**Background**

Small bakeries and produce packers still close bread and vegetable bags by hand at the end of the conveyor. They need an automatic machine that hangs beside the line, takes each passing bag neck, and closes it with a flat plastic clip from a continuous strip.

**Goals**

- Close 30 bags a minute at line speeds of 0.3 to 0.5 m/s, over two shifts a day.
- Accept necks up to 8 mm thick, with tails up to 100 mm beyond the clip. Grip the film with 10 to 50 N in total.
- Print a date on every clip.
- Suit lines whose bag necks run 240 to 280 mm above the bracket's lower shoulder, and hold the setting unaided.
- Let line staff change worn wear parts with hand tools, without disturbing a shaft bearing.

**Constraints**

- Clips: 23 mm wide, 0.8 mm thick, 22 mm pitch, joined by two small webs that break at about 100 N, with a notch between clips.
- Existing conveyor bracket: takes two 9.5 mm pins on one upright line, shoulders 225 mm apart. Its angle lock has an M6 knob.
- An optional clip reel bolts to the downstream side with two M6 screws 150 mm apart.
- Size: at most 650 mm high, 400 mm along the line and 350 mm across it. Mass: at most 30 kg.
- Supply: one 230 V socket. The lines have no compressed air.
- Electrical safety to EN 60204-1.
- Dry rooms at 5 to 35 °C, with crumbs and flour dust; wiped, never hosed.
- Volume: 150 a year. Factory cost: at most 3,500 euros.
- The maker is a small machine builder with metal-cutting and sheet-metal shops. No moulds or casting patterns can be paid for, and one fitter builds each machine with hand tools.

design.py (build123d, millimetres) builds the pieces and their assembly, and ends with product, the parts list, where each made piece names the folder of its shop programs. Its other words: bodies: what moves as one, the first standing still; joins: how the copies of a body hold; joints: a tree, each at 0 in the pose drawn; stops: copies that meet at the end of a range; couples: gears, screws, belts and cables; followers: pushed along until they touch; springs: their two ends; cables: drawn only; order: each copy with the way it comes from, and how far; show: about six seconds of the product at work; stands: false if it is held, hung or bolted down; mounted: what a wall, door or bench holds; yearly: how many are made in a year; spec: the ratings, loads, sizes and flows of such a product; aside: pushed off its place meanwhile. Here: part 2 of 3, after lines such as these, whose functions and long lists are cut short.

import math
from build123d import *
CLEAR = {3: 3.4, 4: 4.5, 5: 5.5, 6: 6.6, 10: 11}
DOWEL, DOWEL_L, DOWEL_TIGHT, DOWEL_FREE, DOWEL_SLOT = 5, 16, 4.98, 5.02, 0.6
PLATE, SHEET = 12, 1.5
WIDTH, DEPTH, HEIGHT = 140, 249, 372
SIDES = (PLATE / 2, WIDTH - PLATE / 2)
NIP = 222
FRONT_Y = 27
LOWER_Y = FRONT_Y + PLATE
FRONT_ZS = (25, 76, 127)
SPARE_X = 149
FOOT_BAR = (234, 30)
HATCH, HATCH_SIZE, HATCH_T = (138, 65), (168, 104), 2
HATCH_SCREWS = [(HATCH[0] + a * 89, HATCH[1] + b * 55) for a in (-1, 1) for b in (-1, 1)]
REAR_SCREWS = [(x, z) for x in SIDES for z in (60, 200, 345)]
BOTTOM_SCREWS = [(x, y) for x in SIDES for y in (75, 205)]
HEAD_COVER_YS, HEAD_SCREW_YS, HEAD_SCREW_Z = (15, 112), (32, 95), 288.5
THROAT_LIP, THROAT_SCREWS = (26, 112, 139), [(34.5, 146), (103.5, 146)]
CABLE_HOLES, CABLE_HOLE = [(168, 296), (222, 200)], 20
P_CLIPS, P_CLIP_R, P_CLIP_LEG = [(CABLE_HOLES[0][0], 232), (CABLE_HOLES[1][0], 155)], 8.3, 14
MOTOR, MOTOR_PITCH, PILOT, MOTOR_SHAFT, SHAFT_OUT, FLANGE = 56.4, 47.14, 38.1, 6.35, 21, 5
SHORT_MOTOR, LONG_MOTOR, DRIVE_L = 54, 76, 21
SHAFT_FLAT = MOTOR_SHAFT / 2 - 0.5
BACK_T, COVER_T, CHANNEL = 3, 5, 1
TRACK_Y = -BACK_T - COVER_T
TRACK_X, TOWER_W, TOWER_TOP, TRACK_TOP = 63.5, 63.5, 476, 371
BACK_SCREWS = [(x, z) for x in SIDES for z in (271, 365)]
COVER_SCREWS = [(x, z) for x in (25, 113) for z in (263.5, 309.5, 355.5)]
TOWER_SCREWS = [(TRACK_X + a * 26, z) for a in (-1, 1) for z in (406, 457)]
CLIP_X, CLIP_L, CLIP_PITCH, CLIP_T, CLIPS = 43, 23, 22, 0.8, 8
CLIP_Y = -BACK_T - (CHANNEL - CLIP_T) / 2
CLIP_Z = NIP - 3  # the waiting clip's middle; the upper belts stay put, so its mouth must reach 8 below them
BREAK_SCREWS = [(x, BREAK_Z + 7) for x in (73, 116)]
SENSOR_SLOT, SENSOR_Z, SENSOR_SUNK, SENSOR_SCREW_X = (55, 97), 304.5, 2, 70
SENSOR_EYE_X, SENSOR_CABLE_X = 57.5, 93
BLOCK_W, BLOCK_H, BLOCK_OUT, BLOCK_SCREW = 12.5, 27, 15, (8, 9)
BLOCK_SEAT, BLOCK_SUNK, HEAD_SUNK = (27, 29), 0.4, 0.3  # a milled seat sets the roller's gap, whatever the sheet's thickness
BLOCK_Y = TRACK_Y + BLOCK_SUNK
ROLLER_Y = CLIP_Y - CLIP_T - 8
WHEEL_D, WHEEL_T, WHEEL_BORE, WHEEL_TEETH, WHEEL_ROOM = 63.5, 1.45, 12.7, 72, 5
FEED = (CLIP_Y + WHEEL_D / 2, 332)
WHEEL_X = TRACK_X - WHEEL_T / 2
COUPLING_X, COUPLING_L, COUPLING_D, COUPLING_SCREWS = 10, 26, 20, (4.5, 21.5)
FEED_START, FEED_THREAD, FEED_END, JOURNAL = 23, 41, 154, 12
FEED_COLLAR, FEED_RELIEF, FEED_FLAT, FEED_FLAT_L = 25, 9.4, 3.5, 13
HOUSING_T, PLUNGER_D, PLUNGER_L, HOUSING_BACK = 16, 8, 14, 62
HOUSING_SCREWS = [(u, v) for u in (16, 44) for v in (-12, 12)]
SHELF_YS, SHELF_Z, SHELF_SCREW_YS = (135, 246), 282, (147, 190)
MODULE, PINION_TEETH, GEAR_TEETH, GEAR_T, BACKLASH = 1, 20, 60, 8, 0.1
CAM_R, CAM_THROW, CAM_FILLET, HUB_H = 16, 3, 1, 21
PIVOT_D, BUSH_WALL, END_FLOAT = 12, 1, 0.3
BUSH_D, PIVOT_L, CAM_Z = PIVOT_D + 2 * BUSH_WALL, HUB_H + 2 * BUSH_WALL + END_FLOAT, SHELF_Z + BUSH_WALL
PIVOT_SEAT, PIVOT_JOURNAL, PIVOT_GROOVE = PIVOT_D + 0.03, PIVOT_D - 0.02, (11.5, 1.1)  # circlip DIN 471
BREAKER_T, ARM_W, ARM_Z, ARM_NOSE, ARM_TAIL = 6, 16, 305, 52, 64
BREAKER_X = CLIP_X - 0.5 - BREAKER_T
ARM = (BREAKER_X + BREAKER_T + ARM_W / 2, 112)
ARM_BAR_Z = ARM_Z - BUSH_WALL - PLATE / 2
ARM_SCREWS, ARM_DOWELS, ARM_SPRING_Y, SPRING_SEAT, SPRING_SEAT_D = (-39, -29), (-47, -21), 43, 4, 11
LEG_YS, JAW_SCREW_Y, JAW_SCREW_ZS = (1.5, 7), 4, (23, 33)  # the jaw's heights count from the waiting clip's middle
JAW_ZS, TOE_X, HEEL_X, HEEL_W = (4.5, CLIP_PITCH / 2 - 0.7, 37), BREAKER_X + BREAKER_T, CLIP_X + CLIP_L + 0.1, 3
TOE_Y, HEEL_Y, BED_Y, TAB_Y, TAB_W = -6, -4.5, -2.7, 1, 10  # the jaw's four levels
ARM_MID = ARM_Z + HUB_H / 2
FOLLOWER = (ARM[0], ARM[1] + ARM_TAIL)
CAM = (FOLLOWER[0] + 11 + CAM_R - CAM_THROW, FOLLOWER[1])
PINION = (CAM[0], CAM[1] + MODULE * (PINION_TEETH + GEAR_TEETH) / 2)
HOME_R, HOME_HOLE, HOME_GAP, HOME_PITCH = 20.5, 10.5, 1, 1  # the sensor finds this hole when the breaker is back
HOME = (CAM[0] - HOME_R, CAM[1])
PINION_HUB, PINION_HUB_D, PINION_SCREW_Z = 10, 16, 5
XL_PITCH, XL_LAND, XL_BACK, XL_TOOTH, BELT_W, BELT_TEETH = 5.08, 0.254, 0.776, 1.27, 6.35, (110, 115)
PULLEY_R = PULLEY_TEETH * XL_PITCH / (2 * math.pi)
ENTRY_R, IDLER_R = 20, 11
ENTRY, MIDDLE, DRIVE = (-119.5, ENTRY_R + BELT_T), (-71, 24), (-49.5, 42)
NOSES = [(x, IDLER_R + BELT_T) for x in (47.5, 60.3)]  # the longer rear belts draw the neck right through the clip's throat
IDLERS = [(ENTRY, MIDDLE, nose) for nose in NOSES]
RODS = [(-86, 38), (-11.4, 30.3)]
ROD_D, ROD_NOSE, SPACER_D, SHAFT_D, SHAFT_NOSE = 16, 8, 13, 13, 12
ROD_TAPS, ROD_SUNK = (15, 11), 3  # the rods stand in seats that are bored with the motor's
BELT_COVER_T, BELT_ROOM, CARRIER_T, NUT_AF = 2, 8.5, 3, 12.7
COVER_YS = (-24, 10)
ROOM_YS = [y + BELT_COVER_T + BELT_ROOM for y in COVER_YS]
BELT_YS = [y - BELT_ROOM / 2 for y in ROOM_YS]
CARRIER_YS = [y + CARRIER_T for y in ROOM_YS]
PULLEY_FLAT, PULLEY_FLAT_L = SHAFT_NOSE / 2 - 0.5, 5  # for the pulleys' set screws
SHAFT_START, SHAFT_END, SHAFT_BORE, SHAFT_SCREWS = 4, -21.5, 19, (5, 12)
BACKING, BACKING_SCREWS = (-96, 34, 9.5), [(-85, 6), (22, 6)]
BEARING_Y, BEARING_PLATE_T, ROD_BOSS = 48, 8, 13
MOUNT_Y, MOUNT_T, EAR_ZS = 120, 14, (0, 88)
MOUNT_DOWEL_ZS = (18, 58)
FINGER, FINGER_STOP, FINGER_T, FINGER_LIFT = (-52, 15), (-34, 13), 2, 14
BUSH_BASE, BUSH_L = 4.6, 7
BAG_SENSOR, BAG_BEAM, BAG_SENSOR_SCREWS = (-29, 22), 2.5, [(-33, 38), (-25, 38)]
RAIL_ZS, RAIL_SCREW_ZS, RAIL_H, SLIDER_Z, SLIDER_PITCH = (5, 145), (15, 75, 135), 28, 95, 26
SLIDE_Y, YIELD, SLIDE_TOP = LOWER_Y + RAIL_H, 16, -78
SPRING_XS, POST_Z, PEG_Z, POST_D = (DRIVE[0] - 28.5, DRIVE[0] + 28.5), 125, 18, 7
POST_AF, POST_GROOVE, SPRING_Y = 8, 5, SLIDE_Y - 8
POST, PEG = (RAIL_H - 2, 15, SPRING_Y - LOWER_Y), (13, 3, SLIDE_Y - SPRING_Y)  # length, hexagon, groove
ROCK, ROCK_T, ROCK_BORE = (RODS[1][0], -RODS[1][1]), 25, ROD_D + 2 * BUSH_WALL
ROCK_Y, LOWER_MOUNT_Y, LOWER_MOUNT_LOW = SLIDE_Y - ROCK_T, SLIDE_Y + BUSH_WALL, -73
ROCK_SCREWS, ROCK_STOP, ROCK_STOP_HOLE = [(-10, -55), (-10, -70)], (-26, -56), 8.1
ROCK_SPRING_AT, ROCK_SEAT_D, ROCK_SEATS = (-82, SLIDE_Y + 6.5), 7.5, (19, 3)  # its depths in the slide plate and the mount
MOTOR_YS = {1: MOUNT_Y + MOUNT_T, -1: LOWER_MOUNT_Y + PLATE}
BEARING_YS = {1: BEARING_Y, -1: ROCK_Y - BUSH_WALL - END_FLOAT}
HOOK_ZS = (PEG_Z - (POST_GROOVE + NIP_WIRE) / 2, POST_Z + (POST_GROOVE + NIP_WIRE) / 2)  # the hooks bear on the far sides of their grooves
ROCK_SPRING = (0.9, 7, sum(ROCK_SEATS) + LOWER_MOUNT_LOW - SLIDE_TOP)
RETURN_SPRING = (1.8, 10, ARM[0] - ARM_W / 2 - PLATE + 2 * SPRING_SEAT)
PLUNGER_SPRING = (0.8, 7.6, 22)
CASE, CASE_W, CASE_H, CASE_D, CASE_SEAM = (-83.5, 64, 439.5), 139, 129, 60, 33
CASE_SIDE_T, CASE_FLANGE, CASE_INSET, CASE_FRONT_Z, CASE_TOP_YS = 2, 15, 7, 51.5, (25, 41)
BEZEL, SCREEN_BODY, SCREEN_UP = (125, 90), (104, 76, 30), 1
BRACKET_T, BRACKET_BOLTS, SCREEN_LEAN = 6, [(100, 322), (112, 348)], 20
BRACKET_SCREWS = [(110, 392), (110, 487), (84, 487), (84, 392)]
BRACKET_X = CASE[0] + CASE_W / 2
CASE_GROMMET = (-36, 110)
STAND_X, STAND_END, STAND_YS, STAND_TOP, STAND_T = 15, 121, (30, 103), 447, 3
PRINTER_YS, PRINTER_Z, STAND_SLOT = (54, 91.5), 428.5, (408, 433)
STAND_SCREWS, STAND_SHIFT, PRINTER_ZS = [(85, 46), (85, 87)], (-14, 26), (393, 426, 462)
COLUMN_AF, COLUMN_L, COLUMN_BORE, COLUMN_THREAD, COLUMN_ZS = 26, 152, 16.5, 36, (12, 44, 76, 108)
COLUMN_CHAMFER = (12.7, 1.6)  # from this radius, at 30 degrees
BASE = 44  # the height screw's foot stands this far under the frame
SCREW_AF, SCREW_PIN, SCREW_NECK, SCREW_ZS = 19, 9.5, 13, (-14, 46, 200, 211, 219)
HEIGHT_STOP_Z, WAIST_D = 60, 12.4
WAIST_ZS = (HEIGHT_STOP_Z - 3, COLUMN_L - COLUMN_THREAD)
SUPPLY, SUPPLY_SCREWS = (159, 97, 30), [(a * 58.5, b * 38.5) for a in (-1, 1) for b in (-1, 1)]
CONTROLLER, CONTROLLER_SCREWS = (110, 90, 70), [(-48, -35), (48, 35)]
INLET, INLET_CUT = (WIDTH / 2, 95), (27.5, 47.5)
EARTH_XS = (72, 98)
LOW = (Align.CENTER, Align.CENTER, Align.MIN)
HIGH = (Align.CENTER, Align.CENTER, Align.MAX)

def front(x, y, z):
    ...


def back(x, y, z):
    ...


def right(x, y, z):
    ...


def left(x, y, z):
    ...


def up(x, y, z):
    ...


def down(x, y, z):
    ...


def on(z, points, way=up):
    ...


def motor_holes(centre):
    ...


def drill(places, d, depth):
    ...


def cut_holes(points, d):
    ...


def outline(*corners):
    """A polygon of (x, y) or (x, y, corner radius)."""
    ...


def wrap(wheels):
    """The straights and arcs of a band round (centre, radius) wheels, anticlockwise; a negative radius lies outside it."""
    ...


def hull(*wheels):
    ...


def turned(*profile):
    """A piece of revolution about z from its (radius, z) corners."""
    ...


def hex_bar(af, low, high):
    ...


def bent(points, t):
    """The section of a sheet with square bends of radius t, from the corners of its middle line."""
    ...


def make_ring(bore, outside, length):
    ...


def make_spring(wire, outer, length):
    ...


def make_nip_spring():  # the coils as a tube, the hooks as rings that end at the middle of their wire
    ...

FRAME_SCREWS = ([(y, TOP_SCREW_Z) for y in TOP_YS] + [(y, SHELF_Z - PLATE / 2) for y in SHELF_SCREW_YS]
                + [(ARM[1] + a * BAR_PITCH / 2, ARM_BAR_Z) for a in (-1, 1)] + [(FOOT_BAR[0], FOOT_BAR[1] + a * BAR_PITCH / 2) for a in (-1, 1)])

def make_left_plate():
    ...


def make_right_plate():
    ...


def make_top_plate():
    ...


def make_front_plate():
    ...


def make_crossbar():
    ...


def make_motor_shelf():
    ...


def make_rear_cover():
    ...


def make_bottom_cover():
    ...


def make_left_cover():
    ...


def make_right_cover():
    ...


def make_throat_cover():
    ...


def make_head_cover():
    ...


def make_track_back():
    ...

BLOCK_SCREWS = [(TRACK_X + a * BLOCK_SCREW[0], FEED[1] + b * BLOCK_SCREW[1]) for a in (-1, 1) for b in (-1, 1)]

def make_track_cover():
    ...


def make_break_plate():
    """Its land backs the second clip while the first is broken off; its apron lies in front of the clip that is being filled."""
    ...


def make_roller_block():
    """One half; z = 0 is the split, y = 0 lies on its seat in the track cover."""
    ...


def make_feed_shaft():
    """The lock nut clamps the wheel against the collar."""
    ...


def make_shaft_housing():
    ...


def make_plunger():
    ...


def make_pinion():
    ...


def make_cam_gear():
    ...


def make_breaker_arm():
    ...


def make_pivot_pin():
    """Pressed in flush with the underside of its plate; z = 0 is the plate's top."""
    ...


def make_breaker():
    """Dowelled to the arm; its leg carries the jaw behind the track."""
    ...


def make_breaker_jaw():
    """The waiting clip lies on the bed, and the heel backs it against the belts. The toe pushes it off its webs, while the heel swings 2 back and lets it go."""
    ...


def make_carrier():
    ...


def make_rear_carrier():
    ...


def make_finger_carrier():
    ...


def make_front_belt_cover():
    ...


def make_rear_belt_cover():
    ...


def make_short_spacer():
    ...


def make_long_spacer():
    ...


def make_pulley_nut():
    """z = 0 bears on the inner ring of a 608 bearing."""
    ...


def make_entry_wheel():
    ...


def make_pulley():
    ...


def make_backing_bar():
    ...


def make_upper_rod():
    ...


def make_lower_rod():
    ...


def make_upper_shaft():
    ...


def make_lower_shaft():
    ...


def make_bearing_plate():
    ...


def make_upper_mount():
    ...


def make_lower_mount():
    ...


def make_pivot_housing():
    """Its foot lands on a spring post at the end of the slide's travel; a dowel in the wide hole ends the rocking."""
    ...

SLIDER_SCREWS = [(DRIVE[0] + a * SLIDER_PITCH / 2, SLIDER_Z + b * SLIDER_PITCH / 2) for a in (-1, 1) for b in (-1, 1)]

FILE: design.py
def make_slide_plate():
    foot, tab = PEG_Z - 9 - NIP, ROCK_SCREWS[0][1] + 5.5
    with BuildPart() as plate:
        with BuildSketch():
            add(outline((-90, foot, 8), (-5, foot, 8), (-5, tab, 4), (-16, tab, 4), (-16, SLIDE_TOP, 6), (-90, SLIDE_TOP, 3)))
            cut_holes([(x, z - NIP) for x, z in SLIDER_SCREWS], CLEAR[4])
            cut_holes([(x, PEG_Z - NIP) for x in SPRING_XS], 5)
            cut_holes(ROCK_SCREWS, CLEAR[5])
        extrude(amount=PLATE)
        drill([back(ROCK_SPRING_AT[0], SLIDE_TOP, SLIDE_Y + PLATE - ROCK_SPRING_AT[1])], ROCK_SEAT_D, ROCK_SEATS[0])
    return plate.part


def post(length, hexagon, hook):
    """An M5 stud, a hexagon, and a groove for the spring's hook."""
    r, groove = POST_D / 2, POST_GROOVE / 2
    with BuildPart() as piece:
        add(turned((0, -PLATE), (1.9, -PLATE), (2.5, 0.6 - PLATE), (2.5, -1.6), (1.9, -1.6), (1.9, 0), (r, 0), (r, hook - 1), (groove, hook - 1),
                   (groove, hook + 1), (r, hook + 1), (r, length - 0.5), (r - 0.5, length), (0, length)))
        add(hex_bar(POST_AF, 0, hexagon))
    return piece.part


def make_spring_post():
    return post(*POST)


def make_spring_peg():
    return post(*PEG)


def make_bag_finger():
    """Drawn about its pivot; the bag's neck lifts the tip, and the flag rises from 1.5 under the sensor's beam to 4 over it."""
    stop, flag = Vector(FINGER_STOP) - Vector(FINGER), BAG_SENSOR[1] + BAG_BEAM - 1.5 - FINGER[1]
    with BuildPart() as finger:
        with BuildSketch():
            add(outline((-7, -6, 6), (12, -13, 10), (48, -25.5, 1), (49.5, -22, 1), (27, 1, 3), (27, flag, 1), (-7, flag, 6)))
            cut_holes([(0, 0)], 6.4)
            add(hull((stop + (0, -0.5), 3.5), (stop.rotate(Axis.Z, -FINGER_LIFT) + (0, 0.5), 3.5)), mode=Mode.SUBTRACT)
        extrude(amount=FINGER_T)
    return finger.part


def make_finger_bush():
    return turned((2.1, 0), (4, 0), (4, BUSH_BASE), (3, BUSH_BASE), (3, BUSH_L), (2.1, BUSH_L))


# ---- Screen case and printer bracket; the case's origin is the middle of its front
CASE_XS = (CASE_INSET - CASE_W / 2, CASE_W / 2 - CASE_INSET)


def case_half(face_y, edge_y, screw_y):
    z = (CASE_H - SHEET) / 2
    with BuildPart() as half:
        with BuildSketch(Plane.YZ):
            add(bent([(edge_y, -z), (face_y, -z), (face_y, z), (edge_y, z)], SHEET))
        extrude(amount=CASE_W / 2, both=True)
        drill([up(x, screw_y, CASE_H / 2) for x in CASE_XS], CLEAR[4], CASE_H)
    return half.part


def make_case_front():
    with BuildPart() as half:
        add(case_half(SHEET / 2, CASE_SEAM - 0.15, CASE_TOP_YS[0]))
        drill([front(x, 0, a * CASE_FRONT_Z) for x in CASE_XS for a in (-1, 1)], CLEAR[4], SHEET)
        with BuildSketch(Plane.XZ), Locations((0, SCREEN_UP)):
            RectangleRounded(SCREEN_BODY[0] + 0.6, SCREEN_BODY[1] + 0.6, 1)
        extrude(amount=-SHEET, mode=Mode.SUBTRACT)
    return half.part


def make_case_back():
    with BuildPart() as half:
        add(case_half(CASE_D - SHEET / 2, CASE_SEAM + 0.15, CASE_TOP_YS[1]))
        drill([down(CASE_GROMMET[0] - CASE[0], CASE_GROMMET[1] - CASE[1], -CASE_H / 2)], 12, SHEET)
    return half.part


def make_case_side():
    """x runs back from the case's front, y is its height; the three flanges stand up in z."""
    t, h, rear = CASE_SIDE_T, CASE_H / 2 - SHEET, CASE_D - SHEET - 0.3
    with BuildPart() as side:
        with BuildSketch(Plane.YZ.offset(SHEET + 2.5 * t)):
            add(bent([(t / 2 - h, CASE_FLANGE), (t / 2 - h, t / 2), (h - t / 2, t / 2), (h - t / 2, CASE_FLANGE)], t))
        extrude(amount=rear - SHEET - 2.5 * t - 1.5)
        with BuildSketch(Plane.XZ):
            add(bent([(SHEET + t / 2, CASE_FLANGE), (SHEET + t / 2, t / 2), (rear, t / 2)], t))
        extrude(amount=h - 2.5 * t, both=True)
        drill([left(SHEET, a * CASE_FRONT_Z, CASE_INSET) for a in (-1, 1)], 4, t)
        drill([way(y, a * h, CASE_INSET) for y in CASE_TOP_YS for way, a in ((front, -1), (back, 1))], 4, t)
    return side.part


def make_bracket_side():
    with BuildPart() as side:
        add(make_case_side())
        drill(on(CASE_SIDE_T, [(y - CASE[1], CASE[2] - z) for y, z in BRACKET_SCREWS]), CLEAR[5], CASE_SIDE_T)
    return side.part


def make_screen_bracket():
    pivot, lock = map(Vector, BRACKET_BOLTS)
    with BuildPart() as bracket:
        with BuildSketch():
            add(hull((pivot, 12), (lock + (1, -4), 15), *[(screw, 9) for screw in BRACKET_SCREWS[1:]]))
            with Locations((PRINTER_YS[1] - 10, CASE[2])):  # room for the key at the printer's screw
                RectangleRounded(40, 73, 8, mode=Mode.SUBTRACT)
            cut_holes([pivot], CLEAR[10])
            cut_holes(BRACKET_SCREWS, 5)
            arc = [pivot + (lock - pivot).rotate(Axis.Z, a) for a in (1, SCREEN_LEAN / 2, SCREEN_LEAN - 1)]  # lets the screen lean back
            SlotArc(Edge.make_three_point_arc(*arc), CLEAR[10], mode=Mode.SUBTRACT)
        extrude(amount=BRACKET_T)
    return bracket.part


def make_screen_spacer():
    return make_ring(10.5, 19, -BRACKET_X - BRACKET_T)


def make_printer_bracket():
    x, z = STAND_X + STAND_T / 2, HEIGHT + STAND_T / 2
    with BuildPart() as bracket:
        with BuildSketch(Plane.XZ.offset(-STAND_YS[1])):
            add(bent([(x, STAND_TOP), (x, z), (STAND_END, z)], STAND_T))
        extrude(amount=STAND_YS[1] - STAND_YS[0])
        fillet(bracket.edges().filter_by(Axis.X).group_by(Axis.Z)[-1] + bracket.edges().filter_by(Axis.Z).group_by(Axis.X)[-1], 11)
        with BuildSketch(Plane.YZ.offset(STAND_X)), Locations(*[(y, sum(STAND_SLOT) / 2) for y in PRINTER_YS]):
            SlotCenterToCenter(STAND_SLOT[1] - STAND_SLOT[0], CLEAR[5], rotation=90)
        with BuildSketch(Plane.XY.offset(HEIGHT)), Locations(*[(x - sum(STAND_SHIFT) / 2, y) for x, y in STAND_SCREWS]):
            SlotCenterToCenter(STAND_SHIFT[1] - STAND_SHIFT[0], CLEAR[5])
        extrude(amount=STAND_T, mode=Mode.SUBTRACT)
    return bracket.part

# ---- Height adjustment
def make_column():
    with BuildPart() as column:
        add(hex_bar(COLUMN_AF, 0, COLUMN_L))
        r, h = COLUMN_CHAMFER
        out = r + h / math.tan(math.radians(30))
        add(turned((0, 0), (r, 0), (out, h), (out, COLUMN_L - h), (r, COLUMN_L), (0, COLUMN_L)), mode=Mode.INTERSECT)
        Hole(8)
        drill([down(0, 0, 0)], COLUMN_BORE, COLUMN_L - COLUMN_THREAD)
        drill([back(0, COLUMN_AF / 2, z) for z in (*COLUMN_ZS, HEIGHT_STOP_Z)], 6, COLUMN_AF / 2)
    return column.part


def make_height_screw():
    foot, thread, head, crown, top = SCREW_ZS
    pin, neck, waist, (w0, w1) = SCREW_PIN / 2, SCREW_NECK / 2, WAIST_D / 2, WAIST_ZS
    with BuildPart() as screw:
        add(turned((0, -BASE), (pin - 1, -BASE), (pin, 1 - BASE), (pin, foot), (neck, foot), (neck, thread), (8, thread + 1.5), (8, w0), (waist, w0), (waist, w1),
                   (8, w1), (8, head - 4), (neck, head - 4), (neck, head), (pin, crown), (pin, top - 1), (pin - 1, top), (0, top)))
        add(hex_bar(SCREW_AF, head, crown))
    return screw.part


# ---- Bought parts
def make_screw(kind, m, length):
    r = m / 2
    head = {"button": [(0.95 * m, 0), (0.95 * m, 0.08 * m), (0.86 * m, 0.22 * m), (0.4 * m, 0.55 * m), (0, 0.55 * m)],
            "socket": [(0.75 * m + 0.5, 0), (0.75 * m + 0.5, m), (0, m)], "set": [(0, 0)], "hex": [(0, 0)],
            "countersunk": [(1.12 * m, 0), (0, 0)]}[kind]
    with BuildPart() as screw:
        add(turned((0, -length), (r - 0.4, -length), (r, 0.4 - length), (r, -0.62 * m if kind == "countersunk" else 0), *head))
        if kind == "hex":
            add(hex_bar(1.6 * m, 0, 0.58 * m + 0.6))
        else:
            add(hex_bar(0.55 * m, head[-1][1] - 0.35 * m, m + 1), mode=Mode.SUBTRACT)
    return screw.part


def make_flanged_bush(shaft, length):
    bore, r, flange = shaft / 2 + 0.01, shaft / 2 + BUSH_WALL + 0.02, shaft / 2 + 4  # sold oversize, to press into H7
    return turned((bore, BUSH_WALL - length), (r, BUSH_WALL - length), (r, 0), (flange, 0), (flange, BUSH_WALL), (bore, BUSH_WALL))

def make_circlip():  # DIN 471, 12 x 1
    r = PIVOT_GROOVE[0] / 2
    with BuildPart() as ring:
        with BuildSketch():
            with Locations((0, 0.4)):
                Circle(r + 1.4)
            with Locations((0, -r - 0.5)):
                RectangleRounded(10, 4.4, 1)
            Circle(r, mode=Mode.SUBTRACT)
            Rectangle(3.3, 2 * r, align=(Align.CENTER, Align.MAX), mode=Mode.SUBTRACT)
            cut_holes([(a * 3.35, -r - 1) for a in (-1, 1)], 1.7)
        extrude(amount=1)
    return ring.part


def make_dowel():
    r = DOWEL / 2
    return turned((0, 0), (r - 0.5, 0), (r, 0.5), (r, DOWEL_L - 0.5), (r - 0.5, DOWEL_L), (0, DOWEL_L))


def make_lock_nut():
    with BuildPart() as nut:
        add(hex_bar(18, 0, 10.8))
        Cylinder(8.4, 14.4, align=LOW)
        Hole(6)
    return nut.part


def motor_length(top, length):
    """A length of the motor's body, its corners cut away for the screw heads."""
    with BuildPart(mode=Mode.PRIVATE) as body:
        with BuildSketch(Plane.XY.offset(top)):
            Rectangle(MOTOR, MOTOR)
            with GridLocations(MOTOR + 4, MOTOR + 4, 2, 2):
                RectangleRounded(23.5, 23.5, 5, mode=Mode.SUBTRACT)
        extrude(amount=-length)
    return body.part


def motor_flange():
    with BuildPart(mode=Mode.PRIVATE) as flange:
        with BuildSketch():
            RectangleRounded(MOTOR, MOTOR, 4)
            cut_holes(motor_holes((0, 0)), 5.1)
        extrude(amount=-FLANGE)
        Cylinder(PILOT / 2, 1.6, align=LOW)
        drill([up(0, 0, 1.6)], MOTOR_SHAFT + 0.2, FLANGE + 0.6)
    return flange.part


def motor_drive(top):
    """The finned drive on the motor's back, with its plug at +x."""
    with BuildPart(mode=Mode.PRIVATE) as drive:
        add(motor_length(top, 3))
        with BuildSketch(Plane.XY.offset(top - 3)):
            Rectangle(42, 42)
            Rectangle(50, 50, rotation=45, mode=Mode.INTERSECT)
        extrude(amount=3 - DRIVE_L)
        with Locations((0, -7, top - DRIVE_L)), GridLocations(0, 3.2, 1, 7):
            Box(44, 1.8, 6, align=LOW, mode=Mode.SUBTRACT)
        with Locations((22, 8, top - DRIVE_L + 1)):
            Box(10, 12, 10, align=LOW)
        corners = [(a * 18, b * 18) for a in (-1, 1) for b in (-1, 1)]
        with Locations(*on(top - 3, corners)):
            Cylinder(2.6, DRIVE_L - 7, align=HIGH)
        with Locations(*on(top - 3, [(a * 25, b * 16) for a in (-1, 1) for b in (-1, 1)])):  # screw heads
            Cylinder(2.3, 2.5, align=HIGH)
        with Locations(*on(top - DRIVE_L + 4, corners, down)):
            add(hex_bar(2.5, -2, 0), mode=Mode.SUBTRACT)
        with Locations((0, 21, top - DRIVE_L + 8)):  # the terminals of the motor's leads
            Box(20, 6, 12)
            with Locations((0, 3, 1)):
                Box(16, 4, 7, mode=Mode.SUBTRACT)
            with Locations((0, 1, -6)), GridLocations(4, 0, 4, 1):
                Box(2.4, 2.4, 3, mode=Mode.SUBTRACT)
    return drive.part


def make_short_motor_caps():
    with BuildPart() as caps:
        add(motor_flange())
        add(motor_length(-FLANGE, 5))
        add(motor_length(12 - SHORT_MOTOR, 12))
        with GridLocations(MOTOR, 30, 2, 2):  # notches in the flange
            Box(4, 5, 6, mode=Mode.SUBTRACT)
        with Locations(back(0, MOTOR / 2, 5 - SHORT_MOTOR)):  # the leads' grommet
            Cylinder(4, 4)
    return caps.part


def make_short_motor_body():
    with BuildPart() as body:
        add(motor_length(-10, SHORT_MOTOR - 22))
        add(motor_drive(-SHORT_MOTOR))
    return body.part


def make_long_motor_body():
    with BuildPart() as body:
        add(motor_flange())
        add(motor_length(-FLANGE, LONG_MOTOR - FLANGE))
        add(motor_drive(-LONG_MOTOR))
    return body.part


def make_motor_shaft():
    with BuildPart() as shaft:
        with Locations((0, 0, -3.8)):
            Cylinder(MOTOR_SHAFT / 2, SHAFT_OUT + 3.8, align=LOW)
        with Locations((0, SHAFT_FLAT + 2, SHAFT_OUT)):
            Box(8, 4, 15.5, align=HIGH, mode=Mode.SUBTRACT)
    return shaft.part


def make_coupling():
    with BuildPart() as coupling:
        add(make_ring(MOTOR_SHAFT, COUPLING_D, COUPLING_L))
        drill([up(0, 0, COUPLING_L)], 8, COUPLING_L - 12)
        drill([back(0, COUPLING_D / 2, z) for z in COUPLING_SCREWS], 4, COUPLING_D / 2)
        with Locations(*[(0, 0, z) for z in (9.5, 12, 14.5)]):  # the helical cut
            add(make_ring(COUPLING_D - 6, COUPLING_D, 0.6), mode=Mode.SUBTRACT)
    return coupling.part


def make_feed_wheel():
    with BuildPart() as wheel:
        with BuildSketch():
            Polygon(*[Vector(WHEEL_D / 2 - drop, 0).rotate(Axis.Z, 360 * k / WHEEL_TEETH) for k in range(WHEEL_TEETH) for drop in (0, 1.2)], align=None)
            Circle(WHEEL_BORE / 2, mode=Mode.SUBTRACT)
        extrude(amount=WHEEL_T)
    return wheel.part


def belt_line(nose, out):
    """The belt's path, so far outside its pitch line."""
    teeth_down = XL_TOOTH + XL_LAND
    return wrap([(DRIVE, PULLEY_R + out), (ENTRY, ENTRY_R + teeth_down + out), (nose, IDLER_R + teeth_down + out), (MIDDLE, -IDLER_R - XL_BACK + out)])


def make_belt(nose, teeth):
    line, inside = belt_line(nose, 0), []
    start = line.position_at(0) - Vector(DRIVE)
    phase = 0.5 - math.atan2(start.Y, start.X) * PULLEY_R / XL_PITCH  # puts the teeth into the pulley's gaps
    for k in range(teeth):
        for along, deep in ((-1.285, 0), (-0.69, XL_TOOTH), (0.69, XL_TOOTH), (1.285, 0)):
            u = (k + phase % 1 + along / XL_PITCH) / teeth % 1
            inside.append(line.position_at(u) + line.tangent_at(u).rotate(Axis.Z, 90) * (XL_LAND + deep))
    with BuildPart() as belt:
        extrude(Face(belt_line(nose, XL_BACK), [Wire.make_polygon(inside)]), amount=BELT_W / 2, both=True)
    return belt.part


def make_rail():  # size 15 profile rail
    with BuildPart() as rail:
        with Locations((0, sum(RAIL_ZS) / 2)):
            Box(15, RAIL_ZS[1] - RAIL_ZS[0], 15, align=LOW)
            with Locations((-7.5, 0, 8), (7.5, 0, 8)):
                Box(4, RAIL_ZS[1], 4, mode=Mode.SUBTRACT)
        drill(on(15, [(0, z) for z in RAIL_SCREW_ZS]), CLEAR[4], 15)
        drill(on(15, [(0, z) for z in RAIL_SCREW_ZS]), 7.5, 5.3)
    return rail.part


def make_slider():
    with BuildPart() as slider:
        with Locations((0, 0, RAIL_H)):
            Box(34, 61.4, RAIL_H - 4.3, align=HIGH)
        Box(15.1, 62, 15.05, align=LOW, mode=Mode.SUBTRACT)
        with Locations((-7, 0, 8), (7, 0, 8)):
            Box(2.9, 61.4, 3.9)
        drill(on(RAIL_H, [(x - DRIVE[0], z - SLIDER_Z) for x, z in SLIDER_SCREWS]), 4, 5)
    return slider.part


def make_clip_sensor():
    with BuildPart() as sensor:
        with Locations((SENSOR_SLOT[0] + 0.5, 0)):
            Box(26, 7.4, 7, align=(Align.MIN, Align.CENTER, Align.MIN))
        fillet(sensor.edges().filter_by(Axis.Z), 2.4)
        with Locations(right(SENSOR_SLOT[0] + 26, 0, 3.5)):
            Cylinder(2.6, 7, align=LOW)
        with Locations(left(SENSOR_CABLE_X + 2, 0, 3.5)):  # an angled outlet over the cable's sleeve
            Cylinder(2, 8, align=LOW)
        with Locations((SENSOR_CABLE_X, 0)):
            Cylinder(1.8, 3.5, align=LOW)
        drill([up(SENSOR_SCREW_X, 0, 7)], 3.2, 7)
        drill([up(SENSOR_SCREW_X, 0, 7)], 5.9, 2)
    return sensor.part


def make_bag_sensor():
    x, h = BAG_SENSOR
    with BuildPart() as sensor:
        with Locations((x, h + 11)):
            Box(14, 22, 12, align=HIGH)
        with Locations((x, h, -BUSH_BASE - 1.2)):
            Box(14, 18, 5, mode=Mode.SUBTRACT)
        drill(on(0, BAG_SENSOR_SCREWS), 3.2, 12)
    return sensor.part


def make_home_sensor():
    return turned((0, 0), (4, 0), (4, -30), (2.5, -30), (2.5, -33), (0, -33))


def make_thin_nut(m, af, height):  # ISO 4035
    with BuildPart() as nut:
        add(hex_bar(af, 0, height))
        Hole(m / 2)
    return nut.part


CLAMP_Z = 12  # behind the panel


def make_screen():
    with BuildPart() as screen:
        with BuildSketch():
            RectangleRounded(*BEZEL, 5)
        extrude(amount=5)
        fillet(screen.edges().group_by(Axis.Z)[-1], 1.5)
        with BuildSketch():
            RectangleRounded(*SCREEN_BODY[:2], 1.5)
        extrude(amount=-SCREEN_BODY[2])
        with Locations((0, 3, 5)):
            Box(96, 61, 0.6, align=HIGH, mode=Mode.SUBTRACT)
        with Locations(*[(0, a * SCREEN_BODY[1] / 2, -CLAMP_Z) for a in (-1, 1)]):
            Box(12, 6, 4, mode=Mode.SUBTRACT)
    return screen.part


def make_display():
    with BuildPart() as display, Locations((0, 3, 4.4)):
        Box(96, 61, 0.4, align=LOW)
    return display.part


def make_screen_clamp():
    with BuildPart() as clamp:
        with Locations((0, 4.5)):
            Box(12, 9, 8)
        Box(12, 6, 4)
        drill([up(0, 5, 4)], 4, 8)
    return clamp.part


def printer_plan(out):
    x = STAND_X + STAND_T
    return outline((x, 99), (x, 49, 2), (x + 10, 47, 2), (x + 10, 13 - out, 2), (116 + out, 13 - out, 2), (116 + out, 56), (58, 56), (58, 99))


def make_printer_case():
    low, mid, top = PRINTER_ZS
    with BuildPart() as case:
        with BuildSketch(Plane.XY.offset(low)):
            add(printer_plan(0))
        extrude(amount=top - 1.5 - low)
        with Locations((STAND_X + STAND_T + 11, 0, low)):
            Box(100, 60, mid + 1.5 - low, align=Align.MIN, mode=Mode.SUBTRACT)
        with Locations((CLIP_X, 13, mid + 1.5)):  # the print head's opening
            Box(CLIP_L, 3, 20, align=Align.MIN, mode=Mode.SUBTRACT)
        drill([left(STAND_X + STAND_T, y, PRINTER_Z) for y in PRINTER_YS], 5, 10)
        drill([front(39.5, 13, z) for z in (437, 444, 451)] + [left(STAND_X + STAND_T, PRINTER_YS[1], 450)], 4, 0.6)  # sunk screw heads
        drill([front(33.5, 13, 444)], 2.5, 3)
    return case.part


def make_printer_head():
    low, mid, top = PRINTER_ZS
    x = STAND_X + STAND_T + 11
    with BuildPart() as head:
        with BuildSketch(Plane.XY.offset(top - 1.5)):
            add(printer_plan(2))
        extrude(amount=1.5)
        with Locations((23, 88, top), (34, 24, top), (34, 35, top), (88, 47, top)):
            Cylinder(2.7, 1.2, align=LOW)
        with Locations((x, 11, mid)):
            Box(89, 45, 1.5, align=Align.MIN)
        with Locations((x, 12, low)):
            Box(48, 48, mid - low, align=Align.MIN)
        with Locations((CLIP_X, 3, mid + 1.5)):  # the nozzles, 6 from the strip
            Box(CLIP_L, 13, 20, align=Align.MIN)
    return head.part


def make_cartridge():
    with BuildPart() as cartridge, Locations((58, 56, PRINTER_ZS[1] + 1.5)):
        Box(24, 12, 34, align=Align.MIN)
    return cartridge.part


def make_supply():
    length, width, height = SUPPLY
    with BuildPart() as supply:
        Box(length, width, height, align=LOW)
        with Locations((length / 2, 0, height)):  # the step that holds the covered terminals
            Box(34, width, 26, mode=Mode.SUBTRACT)
        with Locations((length / 2 - 9, -12, height - 13)), GridLocations(0, 9.5, 1, 8):
            Box(15, 1.5, 8, align=LOW)
        drill(on(0, SUPPLY_SCREWS, down), 3, 2.5)
    return supply.part


def make_controller():
    length, width, height = CONTROLLER
    with BuildPart() as controller:
        Box(length, width, height - 12, align=LOW)
        Box(length, width - 30, height, align=LOW)
        with Locations((0, 0, height - 12)), GridLocations(7, width - 15, 14, 2):  # screw terminals
            Hole(2, 4)
        drill(on(0, CONTROLLER_SCREWS, down), 4, 8)
    return controller.part


def make_inlet():  # IEC 60320 C14, with fuse drawer and two-pole switch
    w, h = INLET_CUT
    with BuildPart() as inlet:
        with BuildSketch():
            RectangleRounded(31, 51.5, 2)
        extrude(amount=3)
        with BuildSketch():
            RectangleRounded(w - 0.4, h - 0.4, 2.3)
        extrude(amount=-24)
        with BuildSketch(Plane.XY.offset(3)), Locations((0, -13.5)):
            Polygon((-12.3, -8.3), (12.3, -8.3), (12.3, 3.3), (7.3, 8.3), (-7.3, 8.3), (-12.3, 3.3), align=None)
        extrude(amount=-16.5, mode=Mode.SUBTRACT)
        with Locations((-7, -15.5, -14), (7, -15.5, -14), (0, -11.5, -14)):
            Box(2, 4, 15.5, align=LOW)
        with Locations((0, -11.5, -24), (-4, 17.5, -24), (4, 17.5, -24)):
            Box(0.8, 4.8, 16)
        with Locations((0, 14, 3)):  # the rocker
            Box(17, 12, 4)
        with BuildSketch(Plane.XZ):
            for a in (-1, 1):
                Polygon((a * (w / 2 - 0.5), -SHEET - 0.1), (a * (w / 2 + 0.7), -SHEET - 0.1), (a * (w / 2 - 0.5), -SHEET - 7), align=None)
        extrude(amount=4, both=True)
    return inlet.part


def make_earth_lug():
    with BuildPart() as lug:
        add(make_ring(6.4, 11.6, 0.75))
        with Locations((4, 0, 0)):
            Box(8, 4, 0.75, align=(Align.MIN, Align.CENTER, Align.MIN))
        with Locations(right(11, 0, 2.15)):
            Cylinder(2.15, 10, align=LOW)
    return lug.part


def make_p_clip():  # band and lining as one
    with BuildPart() as clip:
        Box(P_CLIP_LEG + 6, 12, 1.8, align=(Align.MIN, Align.CENTER, Align.MIN))
        with Locations(front(0, 7.2, P_CLIP_R)):
            add(make_ring(12, 2 * P_CLIP_R, 14.4))
        drill([up(P_CLIP_LEG, 0, 1.8)], 5.3, 1.8)
    return clip.part


def make_grommet(hole, bore, panel):
    r = hole / 2
    return turned((bore / 2, 2), (r + 2, 2), (r + 2, 0), (r, 0), (r, -panel), (r + 2, -panel), (r + 2, -panel - 2), (bore / 2, -panel - 2))


def make_clip_strip():
    """Flat clips that hang together by two webs, both clear of the feed wheel, with a notch between them; each has its mouth at -x."""
    with BuildPart() as strip:
        with BuildSketch():
            with Locations(*[(0, k * CLIP_PITCH) for k in range(CLIPS)]):
                with Locations((CLIP_L / 2, 0)):
                    Rectangle(CLIP_L, CLIP_PITCH - 1)
                with Locations((3, -CLIP_PITCH / 2), (18, -CLIP_PITCH / 2)):
                    Rectangle(1.5, 1)
                Polygon((0, -5.5), (5, -0.5), (5, 0.5), (0, 5.5), align=None, mode=Mode.SUBTRACT)
                cut_holes([(8.5, 0)], 8)
                cut_holes([(SENSOR_EYE_X - CLIP_X, a * CLIP_PITCH / 2) for a in (-1, 1)], 4)
        extrude(amount=CLIP_T)
    return strip.part


# ---- Places that the assembly and the product share
CARRIAGES = (1, -1)  # upper, lower
BELTS = [(s, k) for s in CARRIAGES for k in (0, 1)]  # front, rear
AXLES = [(s, k, point) for s, k in BELTS for point in IDLERS[k]]


def axle(s, point, y, way=front):
    return way(point[0], y, NIP + s * point[1])


def layer(s, y, t, point=(0, 0)):
    """A flat piece of a carriage from y to y + t."""
    return axle(s, point, y + t) if s > 0 else axle(s, point, y, back)


FEED_AXIS = right(0, *FEED)
PINION_AXIS = up(*PINION, SHELF_Z - PLATE)
BELT_AXES = {s: axle(s, DRIVE, MOTOR_YS[s]) for s in CARRIAGES}
MOTOR_FACES = [FEED_AXIS, PINION_AXIS, *BELT_AXES.values()]
SHAFT_AXES = {s: BELT_AXES[s] * Rot(0, 0, 90 - 90 * s) for s in CARRIAGES}  # their flats look away from the nip
BEARING_PLATES = {s: layer(s, BEARING_YS[s] - BEARING_PLATE_T, BEARING_PLATE_T) for s in CARRIAGES}
PIVOTS = [(*CAM, SHELF_Z), (*ARM, ARM_Z - BUSH_WALL)]
ROCK_SPRING_ZS = (NIP + SLIDE_TOP - ROCK_SEATS[0], NIP + LOWER_MOUNT_LOW + ROCK_SEATS[1])
SCREEN = front(CASE[0], CASE[1], CASE[2] + SCREEN_UP)
CLAMPS = [SCREEN * Rot(0, 0, a) * Pos(0, SCREEN_BODY[1] / 2, -CLAMP_Z) for a in (0, 180)]
PLUNGER = (WIDTH + HOUSING_T / 2, FEED[0] + JOURNAL / 2 - 0.03, FEED[1])
EARTHS = [(x, FOOT_BAR[0] - PLATE / 2, FOOT_BAR[1]) for x in EARTH_XS]
SUPPLY_AT, CONTROLLER_AT = left(WIDTH, *HATCH), right(0, *HATCH)


if __name__ == "__main__":
    m3x4, m3x10, m4x8, m4x10, m5x8, m5x12, m6x10 = [make_screw("button", *size) for size in ((3, 4), (3, 10), (4, 8), (4, 10), (5, 8), (5, 12), (6, 10))]
    cap3x16, cap4x16, cap5x16, cap5x25, cap5x30, cap6x16, cap6x20, cap6x25 = [
        make_screw("socket", *size) for size in ((3, 16), (4, 16), (5, 16), (5, 25), (5, 30), (6, 16), (6, 20), (6, 25))]
    flat3x10, flat4x8, flat5x20, flat6x25 = [make_screw("countersunk", *size) for size in ((3, 10), (4, 8), (5, 20), (6, 25))]
    set3x3, set3x4, set3x6, set4x5, set4x12 = [make_screw("set", *size) for size in ((3, 3), (3, 4), (3, 6), (4, 5), (4, 12))]
    washer, big_washer, hex5x12, bolt = make_ring(5.3, 10, 1), make_ring(10.5, 20, 2), make_screw("hex", 5, 12), make_screw("hex", 10, 30)
    inner_608, outer_608, inner_6901, outer_6901 = make_ring(8, 12.5, 7), make_ring(12.6, 22, 7), make_ring(12, 15.8, 6), make_ring(15.9, 24, 6)
    crossbar, block, pivot, finger_bush = make_crossbar(), make_roller_block(), make_pivot_pin(), make_finger_bush()
    bush, rock_bush, circlip, dowel = make_flanged_bush(PIVOT_D, 9), make_flanged_bush(ROD_D, 12), make_circlip(), make_dowel()
    short_caps, short_body, long_body, motor_shaft = make_short_motor_caps(), make_short_motor_body(), make_long_motor_body(), make_motor_shaft()
    rear_carrier, front_cover, rear_cover, bearing_plate = make_rear_carrier(), make_front_belt_cover(), make_rear_belt_cover(), make_bearing_plate()
    belt, rear_belt = map(make_belt, NOSES, BELT_TEETH)

    pulley, nut, wheel, backing = make_pulley(), make_pulley_nut(), make_entry_wheel(), make_backing_bar()
    upper_rod, lower_rod, short_spacer, long_spacer = make_upper_rod(), make_lower_rod(), make_short_spacer(), make_long_spacer()
    spring_post, spring_peg, nip_spring = make_spring_post(), make_spring_peg(), make_nip_spring()
    split_6, split_10 = make_ring(6.1, 11.8, 1.6), make_ring(10.2, 18.1, 2.2)  # pressed flat; the split is left out
    lock_washer, lug, p_clip = make_ring(6.4, 11, 0.7), make_earth_lug(), make_p_clip()
    screen_spacer, clamp, cable_bush = make_screen_spacer(), make_screen_clamp(), make_grommet(CABLE_HOLE, 14, PLATE)
    assembly = Compound(children=[
        right(0, 0, 0) * make_left_plate(),  # Left plate-1
        right(WIDTH - PLATE, 0, 0) * make_right_plate(),  # Right plate-1
        up(0, 0, HEIGHT - PLATE) * make_top_plate(),  # Top plate-1
        front(0, LOWER_Y, 0) * make_front_plate(),  # Front plate-1
        up(WIDTH / 2, ARM[1], ARM_BAR_Z) * crossbar,  # Crossbar-1
        front(WIDTH / 2, *FOOT_BAR) * crossbar,  # Crossbar-2
        up(0, 0, SHELF_Z) * make_motor_shelf(),  # Motor shelf-1
        *[way(x, y, z) * flat5x20 for way, x in ((left, 0), (right, WIDTH)) for y, z in FRAME_SCREWS],  # Frame screw

        *[front(x, FRONT_Y, z) * flat6x25 for x in SIDES for z in FRONT_ZS],  # Front plate screw
        *[front(SPARE_X, FRONT_Y, z) * m6x10 for z in FRONT_ZS],  # Blanking screw
        front(0, DEPTH + SHEET, 0) * make_rear_cover(),  # Rear cover-1
        up(0, 0, -SHEET) * make_bottom_cover(),  # Bottom cover-1
        right(-HATCH_T, 0, 0) * make_left_cover(),  # Left cover-1
        right(WIDTH, 0, 0) * make_right_cover(),  # Right cover-1
        Location() * make_throat_cover(),  # Throat cover-1
        Location() * make_head_cover(),  # Head cover-1
        *[way(x, y, z) * m4x8 for way, x in ((left, -HATCH_T), (right, WIDTH + HATCH_T)) for y, z in HATCH_SCREWS],  # Cover screw
        *[way(x, y, HEAD_SCREW_Z) * m4x8 for way, x in ((left, -SHEET), (right, WIDTH + SHEET)) for y in HEAD_SCREW_YS],  # Cover screw
        *[back(x, DEPTH + SHEET, z) * m4x8 for x, z in REAR_SCREWS],  # Cover screw
        *[down(x, y, -SHEET) * m4x8 for x, y in BOTTOM_SCREWS],  # Cover screw
        *[front(x, FRONT_Y - SHEET, z) * m5x12 for x, z in THROAT_SCREWS],  # Throat screw

        front(0, 0, 0) * make_track_back(),  # Track back-1
        front(0, -BACK_T, 0) * make_track_cover(),  # Track cover-1
        front(0, -BACK_T, 0) * make_break_plate(),  # Break plate-1
        *[front(x, -BACK_T, z) * m5x12 for x, z in BACK_SCREWS],  # Track screw
        *[front(x, TRACK_Y, z) * m5x8 for x, z in COVER_SCREWS],  # Track cover screw
        *[front(x, TRACK_Y, z) * flat4x8 for x, z in TOWER_SCREWS],  # Window screw
        *[front(x, -2 * BACK_T, z) * flat4x8 for x, z in BREAK_SCREWS],  # Break plate screw
        *[Location(Plane((TRACK_X, BLOCK_Y, FEED[1]), (0, 0, a), (a, 0, 0))) * block for a in (-1, 1)],  # Roller block
        *[back(x, -BACK_T - CHANNEL * (x < TRACK_X) - HEAD_SUNK, z) * flat3x10 for x, z in BLOCK_SCREWS],  # Block screw
        right(TRACK_X - 12, ROLLER_Y, FEED[1]) * turned((0, 0), (2.5, 0), (2.5, 24), (0, 24)),  # Roller pin-1
        *[front(TRACK_X + a * BLOCK_SCREW[0], ROLLER_Y - 8.5, FEED[1]) * set3x6 for a in (-1, 1)],  # Pin set screw
        right(TRACK_X - 2.5, ROLLER_Y, FEED[1]) * make_ring(5, 8.5, 5),  # Roller inner ring-1
        right(TRACK_X - 2.5, ROLLER_Y, FEED[1]) * make_ring(8.6, 16, 5),  # Roller outer ring-1
        front(0, TRACK_Y + SENSOR_SUNK, SENSOR_Z) * make_clip_sensor(),  # Clip sensor-1
        front(SENSOR_SCREW_X, TRACK_Y + SENSOR_SUNK - 5, SENSOR_Z) * make_screw("button", 3, 8),  # Clip sensor screw-1
        front(SENSOR_CABLE_X, 0, SENSOR_Z) * make_ring(3.2, CLEAR[5], BACK_T + COVER_T - SENSOR_SUNK),  # Cable sleeve-1
        front(CLIP_X, CLIP_Y, CLIP_Z + CLIP_PITCH) * make_clip_strip(),  # Clip strip-1

        *[place * short_caps for place in MOTOR_FACES[:2]],  # Short motor caps
        *[place * short_body for place in MOTOR_FACES[:2]],  # Short motor body
        *[place * motor_shaft for place in MOTOR_FACES[:2]],  # Short motor shaft
        *[place * long_body for place in MOTOR_FACES[2:]],  # Belt motor body
        *[place * motor_shaft for place in SHAFT_AXES.values()],  # Belt motor shaft
        *[place * down(x, y, -FLANGE) * cap5x16 for place in MOTOR_FACES for x, y in motor_holes((0, 0))],  # Motor screw

        FEED_AXIS * make_feed_shaft(),  # Feed shaft-1
        right(WHEEL_X, *FEED) * make_feed_wheel(),  # Feed wheel-1
        left(WHEEL_X, *FEED) * make_ring(13, 24, 2.5),  # Wheel washer-1
        left(WHEEL_X - 2.5, *FEED) * make_lock_nut(),  # Wheel nut-1
        right(COUPLING_X, *FEED) * make_coupling(),  # Coupling-1
        *[up(COUPLING_X + x, FEED[0], FEED[1] + flat + 5) * set4x5 for x, flat in zip(COUPLING_SCREWS, (SHAFT_FLAT, FEED_FLAT))],  # Coupling set screw
        right(WIDTH, *FEED) * make_shaft_housing(),  # Shaft housing-1
        *[right(WIDTH + HOUSING_T, FEED[0] + u, FEED[1] + v) * cap5x25 for u, v in HOUSING_SCREWS],  # Housing screw
        back(*PLUNGER) * make_plunger(),  # Plunger-1
        back(*PLUNGER) * Pos(0, 0, PLUNGER_L) * make_spring(*PLUNGER_SPRING),  # Plunger spring-1
        back(*PLUNGER) * Pos(0, 0, PLUNGER_L + PLUNGER_SPRING[2] + 20) * make_screw("set", 10, 20),  # Plunger screw-1

        up(*PINION, CAM_Z - PINION_HUB) * make_pinion(),  # Pinion-1
        back(PINION[0], PINION[1] + SHAFT_FLAT + 5, CAM_Z - PINION_HUB + PINION_SCREW_Z) * set4x5,  # Pinion set screw-1
        up(*CAM, CAM_Z) * Rot(0, 0, 180 / GEAR_TEETH) * make_cam_gear(),  # Cam gear-1
        up(*HOME, CAM_Z - HOME_GAP) * make_home_sensor(),  # Home sensor-1
        down(*HOME, SHELF_Z - PLATE) * make_thin_nut(8, 13, 4),  # Home sensor nut-1
        up(*ARM, ARM_Z) * make_breaker_arm(),  # Breaker arm-1
        *[way(x, y, z + BUSH_WALL + lift) * bush for x, y, z in PIVOTS for way, lift in ((down, 0), (up, HUB_H))],  # Bush
        *[up(*point) * pivot for point in PIVOTS],  # Pivot pin
        *[up(x, y, z + PIVOT_L) * circlip for x, y, z in PIVOTS],  # Pivot circlip
        right(BREAKER_X, 0, 0) * make_breaker(),  # Breaker-1
        *[left(BREAKER_X, ARM[1] + y, ARM_MID) * cap5x16 for y in ARM_SCREWS],  # Breaker screw
        *[right(BREAKER_X, ARM[1] + y, ARM_MID) * dowel for y in ARM_DOWELS],  # Dowel
        front(0, LEG_YS[1], CLIP_Z) * make_breaker_jaw(),  # Breaker jaw-1
        *[right(TOE_X + TAB_W, JAW_SCREW_Y, CLIP_Z + z) * cap3x16 for z in JAW_SCREW_ZS],  # Jaw screw
        right(PLATE - SPRING_SEAT, ARM[1] + ARM_SPRING_Y, ARM_MID) * make_spring(*RETURN_SPRING),  # Return spring-1
        up(*FOLLOWER, ARM_Z + HUB_H) * cap5x30,  # Follower screw-1

        layer(1, MOUNT_Y, MOUNT_T) * make_upper_mount(),  # Upper mount-1
        *[left(-PLATE, MOUNT_Y + MOUNT_T / 2, NIP + h) * split_6 for h in EAR_ZS],  # Mount spring washer
        *[left(-PLATE - 1.6, MOUNT_Y + MOUNT_T / 2, NIP + h) * cap6x25 for h in EAR_ZS],  # Mount screw
        *[right(-DOWEL_L / 2, MOUNT_Y + MOUNT_T / 2, NIP + h) * dowel for h in MOUNT_DOWEL_ZS],  # Dowel
        layer(1, LOWER_MOUNT_Y, PLATE) * make_lower_mount(),  # Lower mount-1
        axle(1, ROCK_STOP, LOWER_MOUNT_Y + 10) * dowel,  # Dowel-5
        layer(1, ROCK_Y, ROCK_T) * make_pivot_housing(),  # Pivot housing-1
        *[axle(1, ROCK, y, way) * rock_bush for y, way in ((ROCK_Y, front), (SLIDE_Y, back))],  # Rock bush
        *[axle(1, point, SLIDE_Y + PLATE, back) * cap5x25 for point in ROCK_SCREWS],  # Pivot housing screw
        up(*ROCK_SPRING_AT, ROCK_SPRING_ZS[0]) * make_spring(*ROCK_SPRING),  # Rock spring-1
        layer(1, SLIDE_Y, PLATE) * make_slide_plate(),  # Slide plate-1
        *[axle(1, point, MOUNT_Y + ROD_SUNK) * upper_rod for point in RODS],  # Upper rod
        *[axle(-1, point, LOWER_MOUNT_Y + ROD_SUNK) * lower_rod for point in RODS],  # Lower rod
        *[axle(s, point, MOTOR_YS[s], back) * cap6x20 for s in CARRIAGES for point in RODS],  # Rod screw
        *[axle(s, point, COVER_YS[0]) * m5x12 for s in CARRIAGES for point in RODS],  # Rod end screw
        SHAFT_AXES[1] * make_upper_shaft(),  # Upper shaft-1
        SHAFT_AXES[-1] * make_lower_shaft(),  # Lower shaft-1
        *[SHAFT_AXES[s] * back(0, SHAFT_FLAT + 4, SHAFT_START + z) * set3x4 for s in CARRIAGES for z in SHAFT_SCREWS],  # Shaft set screw
        *[BEARING_PLATES[s] * bearing_plate for s in CARRIAGES],  # Bearing plate
        *[BEARING_PLATES[s] * front(x, h - ROD_D / 2 - 5, BEARING_PLATE_T / 2) * set4x5 for s in CARRIAGES for x, h in RODS],  # Rod set screw
        *[BEARING_PLATES[s] * down(*DRIVE, BEARING_PLATE_T) * inner_6901 for s in CARRIAGES],  # Shaft bearing inner ring
        *[BEARING_PLATES[s] * down(*DRIVE, BEARING_PLATE_T) * outer_6901 for s in CARRIAGES],  # Shaft bearing outer ring
        layer(1, ROOM_YS[0], CARRIER_T) * make_finger_carrier(),  # Finger carrier-1
        layer(-1, ROOM_YS[0], CARRIER_T) * make_carrier(),  # Carrier-1
        *[layer(s, ROOM_YS[1], CARRIER_T) * rear_carrier for s in CARRIAGES],  # Rear carrier
        *[layer(s, COVER_YS[0], BELT_COVER_T) * front_cover for s in CARRIAGES],  # Front belt cover
        *[layer(s, COVER_YS[1], BELT_COVER_T) * rear_cover for s in CARRIAGES],  # Rear belt cover
        *[axle(s, point, ROOM_YS[k]) * short_spacer for s, k in BELTS for point in RODS],  # Short spacer
        *[axle(s, point, COVER_YS[1]) * long_spacer for s in CARRIAGES for point in RODS],  # Long spacer
        *[layer(s, BELT_YS[0], 0) * belt for s in CARRIAGES],  # Belt
        *[layer(s, BELT_YS[1], 0) * rear_belt for s in CARRIAGES],  # Rear belt
        *[layer(s, BELT_YS[k], 0, DRIVE) * pulley for s, k in BELTS],  # Pulley
        *[layer(s, BELT_YS[k], 0, DRIVE) * back(0, PULLEY_FLAT + 3, 0) * set3x3 for s, k in BELTS],  # Pulley set screw
        *[layer(s, ROOM_YS[k] - 8, 8) * backing for s, k in BELTS],  # Backing bar
        *[axle(s, point, CARRIER_YS[k], back) * m3x10 for s, k in BELTS for point in BACKING_SCREWS],  # Backing screw
        *[axle(s, ENTRY, BELT_YS[k]) * wheel for s, k in BELTS],  # Entry wheel
        *[axle(s, point, CARRIER_YS[k], back) * m5x12 for s, k, point in AXLES if point != ENTRY],  # Idler screw
        *[axle(s, ENTRY, CARRIER_YS[k], back) * hex5x12 for s, k in BELTS],  # Entry screw
        *[place * washer for place in [axle(s, point, ROOM_YS[k]) for s, k, point in AXLES] + [down(*FOLLOWER, ARM_Z)]],  # Idler washer
        *[place * inner_608 for place in [axle(s, point, ROOM_YS[k] - 1) for s, k, point in AXLES] + [down(*FOLLOWER, ARM_Z - 1)]],  # Idler inner ring
        *[place * outer_608 for place in [axle(s, point, ROOM_YS[k] - 1) for s, k, point in AXLES] + [down(*FOLLOWER, ARM_Z - 1)]],  # Idler outer ring
        *[place * nut for place in [axle(s, point, ROOM_YS[k] - 8) for s, k, point in AXLES] + [down(*FOLLOWER, ARM_Z - 8)]],  # Pulley nut
        axle(1, FINGER, CARRIER_YS[0] + BUSH_BASE + 0.2 + FINGER_T) * make_bag_finger(),  # Bag finger-1
        *[axle(1, point, CARRIER_YS[0], back) * finger_bush for point in (FINGER, FINGER_STOP)],  # Finger bush
        *[axle(1, point, CARRIER_YS[0] + BUSH_L, back) * m4x10 for point in (FINGER, FINGER_STOP)],  # Finger screw

        front(0, CARRIER_YS[0], NIP) * make_bag_sensor(),  # Bag sensor-1
        *[axle(1, point, CARRIER_YS[0] + 12, back) * cap3x16 for point in BAG_SENSOR_SCREWS],  # Bag sensor screw

        back(DRIVE[0], LOWER_Y, 0) * Rot(0, 0, 180) * make_rail(),  # Rail-1
        back(DRIVE[0], LOWER_Y, SLIDER_Z) * make_slider(),  # Rail block-1
        *[back(DRIVE[0], LOWER_Y + 15 - 5.3, z) * cap4x16 for z in RAIL_SCREW_ZS],  # Rail screw
        *[back(x, SLIDE_Y + PLATE, z) * cap4x16 for x, z in SLIDER_SCREWS],  # Rail screw
        *[back(x, LOWER_Y, POST_Z) * spring_post for x in SPRING_XS],  # Spring post
        *[front(x, SLIDE_Y, PEG_Z) * spring_peg for x in SPRING_XS],  # Spring peg
        *[up(x, SPRING_Y, HOOK_ZS[0]) * nip_spring for x in SPRING_XS],  # Nip spring

        Pos(CASE) * make_case_front(),  # Case front-1
        Pos(CASE) * make_case_back(),  # Case back-1
        right(CASE[0] - CASE_W / 2, *CASE[1:]) * make_case_side(),  # Case side-1

        left(BRACKET_X, *CASE[1:]) * make_bracket_side(),  # Bracket side-1
        *[Pos(CASE) * front(x, 0, a * CASE_FRONT_Z) * m4x8 for x in CASE_XS for a in (-1, 1)],  # Case screw
